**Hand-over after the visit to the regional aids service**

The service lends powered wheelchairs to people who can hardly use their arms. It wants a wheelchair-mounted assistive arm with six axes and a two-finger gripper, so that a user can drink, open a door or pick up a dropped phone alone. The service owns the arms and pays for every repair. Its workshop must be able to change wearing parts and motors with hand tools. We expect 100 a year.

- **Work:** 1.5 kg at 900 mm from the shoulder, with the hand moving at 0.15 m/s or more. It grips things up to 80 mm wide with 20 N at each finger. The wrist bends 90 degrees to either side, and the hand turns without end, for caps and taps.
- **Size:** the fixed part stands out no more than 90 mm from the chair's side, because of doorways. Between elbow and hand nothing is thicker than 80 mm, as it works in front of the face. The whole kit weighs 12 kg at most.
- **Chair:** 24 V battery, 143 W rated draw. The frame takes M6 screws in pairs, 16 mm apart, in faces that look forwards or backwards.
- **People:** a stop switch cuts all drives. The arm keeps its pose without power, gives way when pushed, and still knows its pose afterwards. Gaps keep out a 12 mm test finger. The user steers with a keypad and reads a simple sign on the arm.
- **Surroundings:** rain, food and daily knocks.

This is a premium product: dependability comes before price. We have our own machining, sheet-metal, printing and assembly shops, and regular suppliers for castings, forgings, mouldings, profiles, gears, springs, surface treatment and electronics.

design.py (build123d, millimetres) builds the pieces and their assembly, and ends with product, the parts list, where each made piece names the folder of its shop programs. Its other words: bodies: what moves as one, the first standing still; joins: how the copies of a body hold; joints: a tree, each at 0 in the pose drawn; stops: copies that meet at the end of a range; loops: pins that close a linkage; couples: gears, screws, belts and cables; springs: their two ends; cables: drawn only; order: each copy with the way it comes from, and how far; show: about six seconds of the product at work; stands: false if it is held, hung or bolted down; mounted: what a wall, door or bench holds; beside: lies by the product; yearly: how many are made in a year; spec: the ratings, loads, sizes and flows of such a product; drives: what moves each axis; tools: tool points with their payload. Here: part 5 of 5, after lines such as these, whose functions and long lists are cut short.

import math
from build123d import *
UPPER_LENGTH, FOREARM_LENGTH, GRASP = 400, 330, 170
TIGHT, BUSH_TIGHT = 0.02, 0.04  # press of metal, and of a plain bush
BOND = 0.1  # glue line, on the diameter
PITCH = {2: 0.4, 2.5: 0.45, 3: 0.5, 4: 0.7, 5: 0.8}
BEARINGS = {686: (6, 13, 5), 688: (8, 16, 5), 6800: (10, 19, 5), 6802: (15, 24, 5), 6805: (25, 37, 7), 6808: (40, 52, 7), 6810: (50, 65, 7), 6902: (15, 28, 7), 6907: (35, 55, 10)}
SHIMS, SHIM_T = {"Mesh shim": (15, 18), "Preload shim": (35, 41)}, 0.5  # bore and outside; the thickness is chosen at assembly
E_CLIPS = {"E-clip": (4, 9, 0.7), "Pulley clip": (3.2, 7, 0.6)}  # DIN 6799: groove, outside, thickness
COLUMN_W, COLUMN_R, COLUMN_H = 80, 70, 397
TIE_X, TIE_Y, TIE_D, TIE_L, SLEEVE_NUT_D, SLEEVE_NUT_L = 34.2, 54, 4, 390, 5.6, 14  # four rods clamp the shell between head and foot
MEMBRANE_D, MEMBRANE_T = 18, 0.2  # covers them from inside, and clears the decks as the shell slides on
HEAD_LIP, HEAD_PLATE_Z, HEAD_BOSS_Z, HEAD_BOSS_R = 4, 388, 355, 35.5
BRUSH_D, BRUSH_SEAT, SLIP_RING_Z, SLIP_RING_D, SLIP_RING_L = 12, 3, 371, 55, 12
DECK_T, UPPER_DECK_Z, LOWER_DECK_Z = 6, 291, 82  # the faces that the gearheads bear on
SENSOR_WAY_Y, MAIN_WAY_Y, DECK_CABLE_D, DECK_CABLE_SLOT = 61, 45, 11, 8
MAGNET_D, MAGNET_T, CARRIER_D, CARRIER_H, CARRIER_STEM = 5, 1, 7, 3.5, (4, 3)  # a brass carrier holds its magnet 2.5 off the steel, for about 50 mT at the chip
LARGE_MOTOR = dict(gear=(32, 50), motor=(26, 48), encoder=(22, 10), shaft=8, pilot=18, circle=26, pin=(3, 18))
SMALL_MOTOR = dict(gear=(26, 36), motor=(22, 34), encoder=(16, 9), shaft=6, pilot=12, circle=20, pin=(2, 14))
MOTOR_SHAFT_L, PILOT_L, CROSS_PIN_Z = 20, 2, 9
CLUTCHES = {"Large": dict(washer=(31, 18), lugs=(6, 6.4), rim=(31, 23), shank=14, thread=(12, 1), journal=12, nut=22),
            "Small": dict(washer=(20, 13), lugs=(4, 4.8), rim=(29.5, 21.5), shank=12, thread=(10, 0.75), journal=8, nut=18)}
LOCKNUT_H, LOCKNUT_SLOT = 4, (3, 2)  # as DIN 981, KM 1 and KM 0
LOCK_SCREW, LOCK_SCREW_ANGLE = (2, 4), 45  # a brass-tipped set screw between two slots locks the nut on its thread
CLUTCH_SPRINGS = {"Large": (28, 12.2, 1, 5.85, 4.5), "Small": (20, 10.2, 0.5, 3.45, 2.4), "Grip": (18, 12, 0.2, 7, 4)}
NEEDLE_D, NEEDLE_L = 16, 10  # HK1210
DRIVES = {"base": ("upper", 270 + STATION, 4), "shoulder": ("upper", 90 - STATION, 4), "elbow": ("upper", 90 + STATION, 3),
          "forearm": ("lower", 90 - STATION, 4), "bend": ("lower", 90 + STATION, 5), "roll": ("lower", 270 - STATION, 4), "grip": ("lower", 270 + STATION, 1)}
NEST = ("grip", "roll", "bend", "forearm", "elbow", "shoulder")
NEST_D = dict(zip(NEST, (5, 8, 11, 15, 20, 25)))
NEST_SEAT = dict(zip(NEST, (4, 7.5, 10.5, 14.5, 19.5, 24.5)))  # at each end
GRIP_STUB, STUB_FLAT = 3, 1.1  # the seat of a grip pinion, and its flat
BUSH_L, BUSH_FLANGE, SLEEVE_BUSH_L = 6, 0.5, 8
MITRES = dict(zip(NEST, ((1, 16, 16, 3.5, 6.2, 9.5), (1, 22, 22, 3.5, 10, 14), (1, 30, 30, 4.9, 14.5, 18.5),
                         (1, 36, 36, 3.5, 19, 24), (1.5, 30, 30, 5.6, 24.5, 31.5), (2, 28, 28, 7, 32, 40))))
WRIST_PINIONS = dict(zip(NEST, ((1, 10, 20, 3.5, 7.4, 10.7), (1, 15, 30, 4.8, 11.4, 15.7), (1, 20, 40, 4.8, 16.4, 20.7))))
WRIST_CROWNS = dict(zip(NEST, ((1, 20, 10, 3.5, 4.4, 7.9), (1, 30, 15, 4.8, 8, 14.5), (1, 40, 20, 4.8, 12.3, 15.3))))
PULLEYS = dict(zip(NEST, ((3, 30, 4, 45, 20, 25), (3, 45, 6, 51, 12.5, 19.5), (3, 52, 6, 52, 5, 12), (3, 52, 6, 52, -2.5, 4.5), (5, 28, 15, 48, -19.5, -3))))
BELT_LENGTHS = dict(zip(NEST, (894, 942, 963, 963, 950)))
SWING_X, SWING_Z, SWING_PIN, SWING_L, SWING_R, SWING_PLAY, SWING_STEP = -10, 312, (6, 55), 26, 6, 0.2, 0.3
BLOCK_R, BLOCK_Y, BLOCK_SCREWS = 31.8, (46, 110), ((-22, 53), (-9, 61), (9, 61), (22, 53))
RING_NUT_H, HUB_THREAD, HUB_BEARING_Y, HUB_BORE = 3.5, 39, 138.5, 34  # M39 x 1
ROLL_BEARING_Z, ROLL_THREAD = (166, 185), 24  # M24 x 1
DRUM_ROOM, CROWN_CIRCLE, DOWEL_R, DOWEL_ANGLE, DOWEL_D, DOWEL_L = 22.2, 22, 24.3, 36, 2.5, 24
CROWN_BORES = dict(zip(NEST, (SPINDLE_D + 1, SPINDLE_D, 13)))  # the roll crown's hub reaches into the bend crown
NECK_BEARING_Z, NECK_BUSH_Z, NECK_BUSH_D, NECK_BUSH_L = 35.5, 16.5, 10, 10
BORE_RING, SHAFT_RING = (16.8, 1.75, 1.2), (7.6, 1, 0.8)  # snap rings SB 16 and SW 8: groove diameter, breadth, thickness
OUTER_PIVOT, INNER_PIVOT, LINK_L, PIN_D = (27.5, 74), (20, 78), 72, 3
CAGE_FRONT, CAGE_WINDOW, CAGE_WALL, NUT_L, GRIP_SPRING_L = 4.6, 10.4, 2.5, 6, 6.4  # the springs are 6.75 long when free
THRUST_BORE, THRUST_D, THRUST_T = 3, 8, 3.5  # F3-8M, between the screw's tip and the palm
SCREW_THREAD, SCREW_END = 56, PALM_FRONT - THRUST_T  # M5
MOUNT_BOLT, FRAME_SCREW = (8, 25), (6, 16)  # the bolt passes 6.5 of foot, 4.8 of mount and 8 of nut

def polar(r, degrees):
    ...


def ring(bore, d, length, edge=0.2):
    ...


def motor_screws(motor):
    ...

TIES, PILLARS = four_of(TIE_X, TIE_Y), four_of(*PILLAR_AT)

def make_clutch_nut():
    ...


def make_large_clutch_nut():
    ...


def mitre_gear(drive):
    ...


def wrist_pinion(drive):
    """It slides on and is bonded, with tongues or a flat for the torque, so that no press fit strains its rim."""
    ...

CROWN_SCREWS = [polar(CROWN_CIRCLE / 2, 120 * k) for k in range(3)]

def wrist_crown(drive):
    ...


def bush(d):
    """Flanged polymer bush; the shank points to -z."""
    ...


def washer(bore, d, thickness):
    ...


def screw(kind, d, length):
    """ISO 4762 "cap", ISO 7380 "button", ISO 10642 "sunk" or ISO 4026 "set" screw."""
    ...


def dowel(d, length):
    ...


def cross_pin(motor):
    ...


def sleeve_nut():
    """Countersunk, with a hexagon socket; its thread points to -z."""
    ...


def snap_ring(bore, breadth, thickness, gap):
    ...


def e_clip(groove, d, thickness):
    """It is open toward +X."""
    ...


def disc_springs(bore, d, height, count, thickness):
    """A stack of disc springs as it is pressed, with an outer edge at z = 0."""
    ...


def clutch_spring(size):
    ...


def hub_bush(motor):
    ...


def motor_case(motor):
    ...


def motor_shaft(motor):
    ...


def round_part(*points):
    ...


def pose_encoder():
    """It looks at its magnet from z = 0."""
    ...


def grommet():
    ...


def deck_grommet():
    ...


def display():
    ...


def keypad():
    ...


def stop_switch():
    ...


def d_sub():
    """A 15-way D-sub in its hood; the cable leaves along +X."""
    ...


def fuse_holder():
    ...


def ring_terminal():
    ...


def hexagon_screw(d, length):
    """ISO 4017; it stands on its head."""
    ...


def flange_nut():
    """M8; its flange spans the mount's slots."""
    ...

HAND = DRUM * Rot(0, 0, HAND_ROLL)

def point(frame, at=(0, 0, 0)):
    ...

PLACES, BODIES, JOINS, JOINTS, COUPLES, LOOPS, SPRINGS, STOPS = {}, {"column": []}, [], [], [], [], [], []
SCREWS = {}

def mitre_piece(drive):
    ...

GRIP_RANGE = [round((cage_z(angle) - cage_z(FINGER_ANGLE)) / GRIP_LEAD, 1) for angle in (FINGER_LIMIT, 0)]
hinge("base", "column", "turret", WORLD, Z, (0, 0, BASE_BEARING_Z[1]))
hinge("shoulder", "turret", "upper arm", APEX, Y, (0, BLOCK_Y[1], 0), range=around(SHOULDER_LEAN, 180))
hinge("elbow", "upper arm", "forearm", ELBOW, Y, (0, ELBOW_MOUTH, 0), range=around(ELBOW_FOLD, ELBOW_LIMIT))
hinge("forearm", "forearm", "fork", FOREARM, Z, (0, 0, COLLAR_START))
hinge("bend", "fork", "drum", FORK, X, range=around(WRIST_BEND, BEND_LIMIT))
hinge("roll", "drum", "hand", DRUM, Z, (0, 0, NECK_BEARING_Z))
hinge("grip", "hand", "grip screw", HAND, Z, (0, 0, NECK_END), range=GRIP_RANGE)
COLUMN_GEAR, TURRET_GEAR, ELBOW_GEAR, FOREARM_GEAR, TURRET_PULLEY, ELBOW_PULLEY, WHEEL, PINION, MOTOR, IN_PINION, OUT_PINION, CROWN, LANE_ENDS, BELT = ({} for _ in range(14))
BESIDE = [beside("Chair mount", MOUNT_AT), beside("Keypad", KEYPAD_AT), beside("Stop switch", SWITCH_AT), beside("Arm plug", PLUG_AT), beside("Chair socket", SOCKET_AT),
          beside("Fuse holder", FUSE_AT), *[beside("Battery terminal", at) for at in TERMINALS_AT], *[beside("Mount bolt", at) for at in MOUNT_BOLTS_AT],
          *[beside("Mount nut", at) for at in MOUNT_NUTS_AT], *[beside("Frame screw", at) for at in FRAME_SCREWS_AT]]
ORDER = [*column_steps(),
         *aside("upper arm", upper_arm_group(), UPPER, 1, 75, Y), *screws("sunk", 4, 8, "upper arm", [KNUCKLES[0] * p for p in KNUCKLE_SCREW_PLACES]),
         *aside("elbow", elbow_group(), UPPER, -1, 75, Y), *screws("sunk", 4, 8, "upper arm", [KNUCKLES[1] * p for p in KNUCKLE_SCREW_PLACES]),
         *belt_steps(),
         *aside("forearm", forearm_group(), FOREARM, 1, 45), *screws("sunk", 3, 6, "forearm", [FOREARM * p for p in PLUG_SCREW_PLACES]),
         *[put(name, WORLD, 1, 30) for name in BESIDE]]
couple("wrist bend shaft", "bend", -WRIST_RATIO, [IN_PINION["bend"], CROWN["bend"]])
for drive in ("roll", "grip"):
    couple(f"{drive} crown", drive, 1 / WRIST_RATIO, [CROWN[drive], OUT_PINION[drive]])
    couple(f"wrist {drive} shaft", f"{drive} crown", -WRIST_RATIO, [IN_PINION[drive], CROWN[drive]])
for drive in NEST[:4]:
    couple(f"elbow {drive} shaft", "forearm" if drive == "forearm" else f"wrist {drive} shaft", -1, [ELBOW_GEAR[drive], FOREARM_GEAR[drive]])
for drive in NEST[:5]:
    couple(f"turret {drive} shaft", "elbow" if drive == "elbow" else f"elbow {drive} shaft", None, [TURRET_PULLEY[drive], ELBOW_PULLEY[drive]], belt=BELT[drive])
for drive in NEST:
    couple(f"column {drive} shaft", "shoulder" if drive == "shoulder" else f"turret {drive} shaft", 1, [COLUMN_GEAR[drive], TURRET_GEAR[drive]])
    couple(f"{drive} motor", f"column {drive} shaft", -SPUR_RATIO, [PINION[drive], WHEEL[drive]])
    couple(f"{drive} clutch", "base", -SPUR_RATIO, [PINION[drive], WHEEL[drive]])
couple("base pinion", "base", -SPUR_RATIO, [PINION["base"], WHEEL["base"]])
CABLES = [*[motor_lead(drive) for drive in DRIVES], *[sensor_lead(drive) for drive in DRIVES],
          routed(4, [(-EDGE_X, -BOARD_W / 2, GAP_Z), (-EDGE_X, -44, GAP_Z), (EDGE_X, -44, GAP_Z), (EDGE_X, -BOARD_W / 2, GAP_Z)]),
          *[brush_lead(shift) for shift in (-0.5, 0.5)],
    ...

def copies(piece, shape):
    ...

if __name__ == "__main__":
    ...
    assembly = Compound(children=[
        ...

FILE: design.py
        *copies("Preload shim", washer(*SHIMS["Preload shim"], SHIM_T)),  # Preload shim
        *copies("Large clutch spring", clutch_spring("Large")),  # Large clutch spring
        *copies("Small clutch spring", clutch_spring("Small")),  # Small clutch spring
        *copies("Bush 6", bush(6)),  # Bush 6
        *copies("Clutch nut", make_clutch_nut()),  # Clutch nut
        *copies("Large clutch nut", make_large_clutch_nut()),  # Large clutch nut
        *copies("Clutch set screw", screw("set", *LOCK_SCREW)),  # Clutch set screw
        *copies("Grip clutch spring", clutch_spring("Grip")),  # Grip clutch spring
        *copies("Large hub bush", hub_bush(LARGE_MOTOR)),  # Large hub bush
        *copies("Small hub bush", hub_bush(SMALL_MOTOR)),  # Small hub bush
        *copies("Cross pin", cross_pin(SMALL_MOTOR)),  # Cross pin
        *copies("Large cross pin", cross_pin(LARGE_MOTOR)),  # Large cross pin
        *copies("Needle bearing", ring(CLUTCHES["Large"]["journal"], NEEDLE_D + TIGHT, NEEDLE_L)),  # Needle bearing
        *copies("Pose encoder", pose_encoder()),  # Pose encoder
        *copies("Encoder magnet", dowel(MAGNET_D, MAGNET_T)),  # Encoder magnet
        *copies("Tie rod", round_part((0, 0), (TIE_D / 2, 0, -0.4), (TIE_D / 2, -TIE_L, -0.4), (0, -TIE_L))),  # Tie rod
        *copies("Sleeve nut", sleeve_nut()),  # Sleeve nut
        *copies("Neck bush", ring(NEST_D["roll"], NECK_BUSH_D + BUSH_TIGHT, NECK_BUSH_L)),  # Neck bush
        *copies("Bore snap ring", snap_ring(BORE_RING[0] - 2 * BORE_RING[1], *BORE_RING[1:], 4)),  # Bore snap ring
        *copies("Shaft snap ring", snap_ring(*SHAFT_RING, 1.5)),  # Shaft snap ring
        *copies("Thrust bearing shaft washer", ring(THRUST_BORE, THRUST_D - 0.2, THRUST_T - 1.02)),  # Thrust bearing shaft washer
        *copies("Thrust bearing housing washer", ring(THRUST_BORE + 0.2, THRUST_D, 1)),  # Thrust bearing housing washer
        *copies("Pin 3x8", dowel(3, 8)),  # Pin 3x8
        *copies("Pin 4x12", dowel(4, 12)),  # Pin 4x12
        *copies("Pin 4x16", dowel(4, 16)),  # Pin 4x16
        *copies("Pin 6x55", dowel(*SWING_PIN)),  # Pin 6x55
        *copies("Button screw M3x6", screw("button", 3, 6)),  # Button screw M3x6
        *copies("Set screw M4x12", screw("set", 4, 12)),  # Set screw M4x12
        *copies("Arm plug", d_sub()),  # Arm plug
        *copies("Chair socket", d_sub()),  # Chair socket
        *copies("Deck grommet", deck_grommet()),  # Deck grommet
        *copies("Grip spring", disc_springs(5.2, 10, GRIP_SPRING_L, 9, 0.5)),  # Grip spring
        *copies("Display", display()),  # Display
        *copies("Drum dowel", dowel(DOWEL_D, DOWEL_L)),  # Drum dowel
        *copies("Pin 3x10", dowel(PIN_D, 10)),  # Pin 3x10
        *copies("Pin 3x16", dowel(PIN_D, 16)),  # Pin 3x16
        *copies("Pin 3x22", dowel(PIN_D, 22)),  # Pin 3x22
        *copies("E-clip", e_clip(*E_CLIPS["E-clip"])),  # E-clip
        *copies("Pulley clip", e_clip(*E_CLIPS["Pulley clip"])),  # Pulley clip
        *copies("Fuse holder", fuse_holder()),  # Fuse holder
        *copies("Strain relief", grommet()),  # Strain relief
        *copies("Sound membrane", round_part((0, 0), (MEMBRANE_D / 2, 0), (MEMBRANE_D / 2, MEMBRANE_T), (0, MEMBRANE_T))),  # Sound membrane
        *copies("Keypad", keypad()),  # Keypad
        *copies("Bend mitre gear", mitre_gear("bend")),  # Bend mitre gear
        *copies("Elbow mitre gear", mitre_gear("elbow")),  # Elbow mitre gear
        *copies("Forearm mitre gear", mitre_gear("forearm")),  # Forearm mitre gear
        *copies("Grip mitre gear", mitre_gear("grip")),  # Grip mitre gear
        *copies("Roll mitre gear", mitre_gear("roll")),  # Roll mitre gear
        *copies("Shoulder mitre gear", mitre_gear("shoulder")),  # Shoulder mitre gear
        *copies("Large gear motor", motor_case(LARGE_MOTOR)),  # Large gear motor
        *copies("Small gear motor", motor_case(SMALL_MOTOR)),  # Small gear motor
        *copies("Grip gear motor", motor_case(SMALL_MOTOR)),  # Grip gear motor
        *copies("Large gear motor shaft", motor_shaft(LARGE_MOTOR)),  # Large gear motor shaft
        *copies("Small gear motor shaft", motor_shaft(SMALL_MOTOR)),  # Small gear motor shaft
        *copies("Grip gear motor shaft", motor_shaft(SMALL_MOTOR)),  # Grip gear motor shaft
        *copies("Slip ring rotor", ring(BEARINGS[6810][0] + BOND, SLIP_RING_D, SLIP_RING_L)),  # Slip ring rotor
        *copies("Battery terminal", ring_terminal()),  # Battery terminal
        *copies("Button screw M3x8", screw("button", 3, 8)),  # Button screw M3x8
        *copies("Cap screw M3x12", screw("cap", 3, 12)),  # Cap screw M3x12
        *copies("Cap screw M4x12", screw("cap", 4, 12)),  # Cap screw M4x12
        *copies("Cap screw M4x16", screw("cap", 4, 16)),  # Cap screw M4x16
        *copies("Cap screw M4x35", screw("cap", 4, 35)),  # Cap screw M4x35
        *copies("Cap screw M4x75", screw("cap", 4, 75)),  # Cap screw M4x75
        *copies("Set screw M3x4", screw("set", 3, 4)),  # Set screw M3x4
        *copies("Set screw M4x8", screw("set", 4, 8)),  # Set screw M4x8
        *copies("Sunk screw M3x10", screw("sunk", 3, 10)),  # Sunk screw M3x10
        *copies("Sunk screw M3x12", screw("sunk", 3, 12)),  # Sunk screw M3x12
        *copies("Sunk screw M3x6", screw("sunk", 3, 6)),  # Sunk screw M3x6
        *copies("Sunk screw M3x8", screw("sunk", 3, 8)),  # Sunk screw M3x8
        *copies("Sunk screw M4x12", screw("sunk", 4, 12)),  # Sunk screw M4x12
        *copies("Sunk screw M4x8", screw("sunk", 4, 8)),  # Sunk screw M4x8
        *copies("Sunk screw M5x12", screw("sunk", 5, 12)),  # Sunk screw M5x12
        *copies("Stop switch", stop_switch()),  # Stop switch
        *copies("Mount bolt", hexagon_screw(*MOUNT_BOLT)),  # Mount bolt
        *copies("Mount nut", flange_nut()),  # Mount nut
        *copies("Frame screw", hexagon_screw(*FRAME_SCREW)),  # Frame screw
        *copies("Bend crown gear", wrist_crown("bend")),  # Bend crown gear
        *copies("Grip crown gear", wrist_crown("grip")),  # Grip crown gear
        *copies("Roll crown gear", wrist_crown("roll")),  # Roll crown gear
        *copies("Bend bevel pinion", wrist_pinion("bend")),  # Bend bevel pinion
        *copies("Grip bevel pinion", wrist_pinion("grip")),  # Grip bevel pinion
        *copies("Roll bevel pinion", wrist_pinion("roll")),  # Roll bevel pinion
    ])


# ================================================================ the product
def shafts(*drives):
    """Their nested shafts, from the column to the wrist."""
    return [name for name in PLACES for drive in drives if name.endswith(f" {drive} shaft")]


ALU, STRONG, CAST, STEEL, GEAR_STEEL = "aluminium 6061-T6", "aluminium 7075-T6", "aluminium A356", "steel C45", "case-hardening steel 16MnCr5"
BLACK, ANODISED = "#18181a paint", "#232224 anodised aluminium"
MADE = [("aluminium 6063-T6", BLACK, ["Column shell", "Wrist sleeve"]),
        (ALU, BLACK, ["Foot plate", "Column head", "Turret plate", "Upper arm tube", "Forearm tube", "Forearm collar", "Drum half", "Cheek cap"]),
        (STRONG, BLACK, ["Shoulder hub", "Roll hub"]), (ALU, ANODISED, ["Shoulder block", "Wrist steady"]),
        (STRONG, ANODISED, ["Neck", "Palm", "Palm cover", "Outer link", "Inner link", "Phalanx", "Fingertip"]),
        (CAST, BLACK, ["Knuckle", "Elbow head"]),
        (ALU, "aluminium", ["Upper deck", "Lower deck", "Bearing deck", "Spine", "Deck bracket", "Elbow sleeve", "Forearm plug", "Wrist bulkhead"]),
        (STRONG, "aluminium", ["Turret tube", "Elbow hub", "Hub nut", "Roll nut", "Lower pillar", "Tensioner frame", "Belt arm", "Elbow belt arm", "Grip cage", "Large clutch hub", "Small clutch hub",
                               "Elbow drive pulley", *[f"{drive.title()} pulley" for drive in PULLEYS], *shafts("shoulder", "elbow", "forearm"), *shafts("bend")[:-1]]),
        (STEEL, "steel", ["Bend journal", "Bend axle", "Grip screw", *shafts("grip")]),
        (GEAR_STEEL, "steel", [f"{drive.title()} {gear}" for drive in DRIVES for gear in ("pinion", "wheel")]),
        ("alloy steel 42CrMo4", "steel", ["Hand shaft", "Wrist bend shaft", *shafts("roll")]), ("brass C360", "brass", ["Magnet carrier"]), ("PET", "black plastic", ["Lead cover"]),
        ("stainless steel 304", "stainless steel", ["Clutch plate", "Large clutch plate", "Roll shield"]), ("aluminium 5052-H32", "aluminium", ["Chair mount"]),
        ("phosphor bronze", "bronze", ["Friction washer", "Large friction washer", "Idler spindle", "Grip nut"]),
        ("spring steel", "steel", ["Tip spring", "Clutch disc", "Large clutch disc"]), ("rubber NBR", "black rubber", ["Pad"]), ("foam", "black rubber", ["Cover gasket"]), ("acrylic", "clear", ["Display pane"]),
        ("ASA", BLACK, ["Turret cover", "Belt hatch", "Joint cap"]), ("FR4", "green plastic", ["Driver board", "Control board"]), (STEEL, "steel", ["Clutch nut", "Large clutch nut"])]


def thread(male, d, pitch, start, end):
    return {"male": male, "d": d, "pitch": pitch, "from": list(start), "to": list(end)}


def axial_thread(male, d, pitch, z0, z1, at=(0, 0)):
    return thread(male, d, pitch, (*at, z0), (*at, z1))


def gear_name(sizes, bore, broached=False):
    return f"straight bevel gear, module {sizes[0]}, {sizes[1]} teeth, ratio {sizes[1]}:{sizes[2]}, teeth case-hardened, turned back and rebored to {bore}" + ", broached for its shaft" * broached


def gear_motor(kind, motor, name, grams, shaft_grams):
    holes = [axial_thread(False, 3, PITCH[3], 0, -6, p) for p in motor_screws(motor)]
    return {f"{kind} gear motor": {"bought": name, "finish": "steel", "grams": grams, "threads": holes}, f"{kind} gear motor shaft": {"bought": name, "finish": "steel", "grams": shaft_grams}}


PIECES = {name: {"folder": name.lower().replace(" ", "_"), "material": material, "finish": finish} for material, finish, names in MADE for name in names}
PIECES.update({
    **{name: {"bought": standard, "finish": "blackened steel"} for name, standard in SCREWS.items()},
    **{name: {"bought": name.replace("Pin", "ISO2338")} for name in PLACES if name.startswith("Pin ")},
    **{f"Bearing {number} {which} ring": {"bought": f"BEARING {number}" if d < 35 else f"ball bearing {number}-2RS, sealed, {d} x {outside} x {width}", "material": "bearing steel 100Cr6", "finish": "steel"}
       for number, (d, outside, width) in BEARINGS.items() if f"Bearing {number} inner ring" in PLACES for which in ("inner", "outer")},
    **{f"Bush {d}": {"bought": f"flanged polymer plain bush {d} x {d + 1} x {BUSH_L}", "material": "acetal (POM)", "finish": "#d9d2b0 plastic"} for d in (*list(NEST_D.values())[:5], SMALL_MOTOR["shaft"])},
    **{f"Sleeve bush {d}": {"bought": f"polymer plain bush {d} x {d + 1} x {SLEEVE_BUSH_L}", "material": "acetal (POM)", "finish": "#d9d2b0 plastic"} for d in list(NEST_D.values())[:3]},
    **{f"Thrust washer {d}": {"bought": f"polymer thrust washer {d} x {d + 3} x {BUSH_FLANGE}", "material": "acetal (POM)", "finish": "#d9d2b0 plastic"} for d in list(NEST_D.values())[:4]},
    **{name: {"bought": f"precision shim {bore} x {d} x {SHIM_T}, from a set in steps of 0.02", "material": "spring steel", "finish": "steel"} for name, (bore, d) in SHIMS.items()},
    **{mitre_piece(drive): {"bought": gear_name(MITRES[drive], NEST_SEAT[drive], True), "material": GEAR_STEEL, "finish": "steel"} for drive in NEST},
    **{f"{drive.title()} bevel pinion": {"bought": gear_name(sizes, GRIP_STUB if drive == "grip" else NEST_SEAT[drive], True), "material": GEAR_STEEL, "finish": "steel"} for drive, sizes in WRIST_PINIONS.items()},
    **{f"{drive.title()} crown gear": {"bought": gear_name(sizes, CROWN_BORES[drive]), "material": GEAR_STEEL, "finish": "steel"} for drive, sizes in WRIST_CROWNS.items()},
    **{f"{drive.title()} belt": {"bought": f"high-torque toothed belt GT3 {pitch}M, {BELT_LENGTHS[drive]} long, {width} wide, with glass cords", "material": "rubber CR", "finish": "black rubber"}
       for drive, (pitch, _, width, *_) in PULLEYS.items()},
    **gear_motor("Large", LARGE_MOTOR, "DC gear motor 24 V 30 W, planetary gearhead 285:1 for 8 Nm, 12 Nm peak, with no-back lock and cross-drilled shaft, with encoder", 350, 11),
    **gear_motor("Small", SMALL_MOTOR, "DC gear motor 24 V 18 W, planetary gearhead 150:1 for 2 Nm, with no-back lock and cross-drilled shaft, with encoder", 165, 6),
    **gear_motor("Grip", SMALL_MOTOR, "DC gear motor 24 V 10 W, planetary gearhead 7:1 with cross-drilled shaft, with encoder", 140, 6),
    **{f"{size} hub bush": {"bought": f"PTFE-lined plain bush {d - 2} x {d} x {DECK_T - PILOT_L}", "material": "phosphor bronze", "finish": "bronze"}
       for size, d in (("Large", LARGE_MOTOR["pilot"]), ("Small", SMALL_MOTOR["pilot"]))},
    "Neck bush": {"bought": f"PTFE-lined plain bush {NEST_D['roll']} x {NECK_BUSH_D} x {NECK_BUSH_L}", "material": "phosphor bronze", "finish": "bronze"},
    "Needle bearing": {"bought": "drawn cup needle bearing HK1210, 12 x 16 x 10", "material": "bearing steel 100Cr6", "finish": "steel", "grams": 4.6},
    **{f"Thrust bearing {which} washer": {"bought": "thrust ball bearing F3-8M, 3 x 8 x 3.5", "material": "bearing steel 100Cr6", "finish": "steel"} for which in ("shaft", "housing")},
    "Bore snap ring": {"bought": "snap ring SB 16, for a 16 mm bore", "material": "spring steel", "finish": "blackened steel", "flexible": True},
    "Shaft snap ring": {"bought": "snap ring SW 8, for an 8 mm shaft", "material": "spring steel", "finish": "blackened steel", "flexible": True},
    "Belt roller": {"bought": "BEARING 6800"},
    "Elbow belt roller": {"bought": "BEARING 6802"},
    **{name: {"bought": "coiled spring pin, heavy duty, ISO 8748, {} x {}".format(*motor["pin"]), "material": "spring steel", "finish": "blackened steel"}
       for name, motor in (("Large cross pin", LARGE_MOTOR), ("Cross pin", SMALL_MOTOR))},
    "Tie rod": {"bought": f"ROD M{TIE_D}x{TIE_L}", "finish": "zinc steel"},
    "Sleeve nut": {"bought": f"countersunk sleeve nut M{TIE_D} x {SLEEVE_NUT_L} with hexagon socket", "material": "stainless steel 303", "finish": "stainless steel",
                   "threads": [axial_thread(False, TIE_D, PITCH[TIE_D], -SLEEVE_NUT_L, -4)]},
    "Deck grommet": {"bought": f"rubber grommet for an {DECK_CABLE_D} mm hole in {DECK_T} mm plate", "material": "rubber", "finish": "black rubber"},
    "Pin 6x55": {"bought": "hardened dowel pin ISO 8734, {} m6 x {}".format(*SWING_PIN), "material": "bearing steel 100Cr6", "finish": "steel"},
    "Drum dowel": {"bought": f"ISO2338 {DOWEL_D}x{DOWEL_L}"},
    **{name: {"bought": f"DIN6799 {groove}"} for name, (groove, _, _) in E_CLIPS.items()},
    "Clutch set screw": {"bought": "brass-tipped socket set screw M{} x {}".format(*LOCK_SCREW), "material": "alloy steel 42CrMo4", "finish": "blackened steel",
                         "threads": [axial_thread(True, LOCK_SCREW[0], PITCH[LOCK_SCREW[0]], 0, -LOCK_SCREW[1])]},
    **{f"{size} clutch spring": {"bought": f"disc springs DIN 2093, {d} x {bore} x {thickness}, three in series, {free} high when free", "material": "spring steel", "finish": "blackened steel"}
       for size, (d, bore, thickness, free, _) in CLUTCH_SPRINGS.items() if size != "Grip"},
    "Grip clutch spring": {"bought": "crest-to-crest wave spring with shim ends, {} x {} x {}, {} high when free, 41 N at {}".format(*CLUTCH_SPRINGS["Grip"]), "material": "spring steel", "finish": "steel", "grams": 1.5},
    "Grip spring": {"bought": "disc springs DIN 2093, 10 x 5.2 x 0.5, a stack of nine", "material": "spring steel", "finish": "blackened steel"},

    "Pose encoder": {"bought": "absolute multi-turn magnetic encoder, 16 mm, 12 + 16 bit, counts without power or battery, SSI, 5 V 0.2 W", "finish": "steel", "grams": 5},
    "Encoder magnet": {"bought": f"disc magnet {MAGNET_D} x {MAGNET_T}, magnetised across its diameter", "finish": "steel", "grams": 0.15},
    "Slip ring rotor": {"bought": "slip ring rotor, 4 rings, 1 A, bore 50", "finish": "brass", "grams": 14},
    "Brush holder": {"bought": "slip ring brush holder, 4 brushes, 1 A", "finish": "black plastic", "grams": 3},
    "Display": {"bought": "5 x 7 LED dot matrix display with serial driver, 5 V 0.3 W", "finish": "white plastic", "grams": 2},
    "Strain relief": {"bought": "rubber strain relief grommet for 7 mm cable", "material": "rubber", "finish": "black rubber"},
    "Sound membrane": {"bought": f"waterproof sound membrane of expanded PTFE, self-adhesive round its edge, {MEMBRANE_D} x {MEMBRANE_T}", "finish": "white plastic", "grams": 0.1},
    "Keypad": {"bought": "16-key CAN keypad in its case, with an on/off switch, 5 V", "finish": "#3a3c3e plastic", "grams": 140},
    "Stop switch": {"bought": "button switch, 70 mm, normally closed, 24 V 1 A, as the stop button", "finish": "#f2e38a plastic", "grams": 50},
    "Arm plug": {"bought": "D-sub plug, 15-way, 5 A a pin, in its hood", "finish": "#cfcac2 plastic", "grams": 30},
    "Chair socket": {"bought": "D-sub socket, 15-way, 5 A a pin, in its hood", "finish": "black plastic", "grams": 30},
    "Fuse holder": {"bought": "in-line fuse holder with blade fuse, 7.5 A 58 V", "finish": "black plastic", "grams": 7},
    "Battery terminal": {"bought": "insulated ring terminal M6, for the chair's 24 V battery", "finish": "#e8585a plastic", "grams": 2},
    **{name: {"bought": "hexagon screw ISO 4017, M{} x {}, zinc-plated".format(*size), "material": STEEL, "finish": "zinc steel"} for name, size in (("Mount bolt", MOUNT_BOLT), ("Frame screw", FRAME_SCREW))},
    "Mount nut": {"bought": "hexagon nut with flange, M8, zinc-plated", "material": STEEL, "finish": "zinc steel"},
})
PIECES["Bearing 6907 inner ring"]["grams"], PIECES["Bearing 6907 outer ring"]["grams"] = 28, 48
PIECES["Bend crown gear"]["threads"] = [axial_thread(False, 3, PITCH[3], *WRIST_CROWNS["bend"][4:], p) for p in CROWN_SCREWS]
for name, threads in {
    "Column head": [axial_thread(False, TIE_D, PITCH[TIE_D], HEAD_PLATE_Z, COLUMN_H, p) for p in TIES],
    "Shoulder hub": [axial_thread(True, HUB_THREAD, 1, MITRES["shoulder"][5], BLOCK_Y[0])],
    "Hub nut": [axial_thread(False, HUB_THREAD, 1, 0, RING_NUT_H)],
    "Roll hub": [axial_thread(True, ROLL_THREAD, 1, ROLL_BEARING_Z[0] - FOREARM_LENGTH - RING_NUT_H - 2, ROLL_BEARING_Z[0] - FOREARM_LENGTH)],
    "Roll nut": [axial_thread(False, ROLL_THREAD, 1, 0, RING_NUT_H)],
    **{name: [axial_thread(False, *CLUTCHES[size]["thread"], 0, LOCKNUT_H),
              thread(False, LOCK_SCREW[0], PITCH[LOCK_SCREW[0]], *[(*polar(d / 2, LOCK_SCREW_ANGLE), LOCKNUT_H / 2) for d in (CLUTCHES[size]["nut"], CLUTCHES[size]["thread"][0])])]
       for name, size in (("Clutch nut", "Small"), ("Large clutch nut", "Large"))},
    "Grip screw": [axial_thread(True, 5, PITCH[5], SCREW_THREAD, SCREW_END)],
    "Grip nut": [axial_thread(False, 5, PITCH[5], 0, NUT_L)],
}.items():
    PIECES[name]["threads"] = threads

# joint: rated and peak N m (the clutch slips at the peak), degrees a second, and the joint before it that turns its motor too.
# At 900 mm with 1.5 kg the shoulder takes 27 N m, the elbow 11 and the wrist 2.7. The mitre gears hand the shoulder's whole moment on to the base, so its drive is as strong.
# The hand's twist comes on top of the wrist's load twice over, so the bend holds 2.7 + 2 x 2 N m.
# These are torques at the joints. Meshes, belts and bushes lie between, so the clutches of elbow, forearm, bend, roll and grip are built for 29, 6.4, 8, 6.4 and 0.29 N m at their wheels;
# even with dry bushes (friction 0.15), 20, 3.7, 8, 2.8 and 0.13 N m of that reach the joints.
# The grip's rated 20 N at each finger is 0.12 N m on its screw. The peak gives 360 N of thrust, short of the 420 N that flatten the disc springs, and 31 N at each finger.
RATINGS = {"base": (32, 39, 15, None), "shoulder": (32, 39, 15, "base"), "elbow": (15, 19, 25, "shoulder"), "forearm": (3.5, 4.9, 45, "elbow"),
           "bend": (7, 9, 45, "forearm"), "roll": (2, 2.8, 60, "bend"), "grip": (0.12, 0.16, 1150, "roll")}

product = {
    "name": "Wheelchair-mounted assistive arm",
    "yearly": 100,
    "pieces": PIECES,
    "bodies": BODIES,
    "joins": JOINS,
    "joints": JOINTS,
    "couples": COUPLES,
    "loops": LOOPS,
    "stops": STOPS,
    "springs": SPRINGS,
    "cables": CABLES,
    "drives": [{"joint": joint, "by": MOTOR[joint], "rated": rated, "peak": peak, "speed": speed, "brake": False, **({"with": before} if before else {})}
               for joint, (rated, peak, speed, before) in RATINGS.items()],
    "tools": [{"on": "Palm-1", "at": point(HAND, (0, 0, GRASP)), "payload_kg": 1.5}],
    "order": ORDER,
    "show": [{"move": {"base": -35, "shoulder": -40, "elbow": 110, "forearm": -80, "bend": -60, "roll": 90, "grip": GRIP_RANGE[0]}, "seconds": 2.2},
             {"move": {"grip": 900}, "seconds": 0.8},
             {"move": {"base": 50, "shoulder": 15, "elbow": 60, "forearm": 30, "bend": -130, "roll": 0}, "seconds": 1.8},
             {"move": {"base": 0, "shoulder": 0, "elbow": 0, "forearm": 0, "bend": 0, "grip": 0}, "seconds": 1.6}],
    "stands": False,
    "mounted": ["Foot plate-1"],
    "beside": BESIDE,
    "spec": {"grams": 10800, "volts": 24, "watts": 143},
}
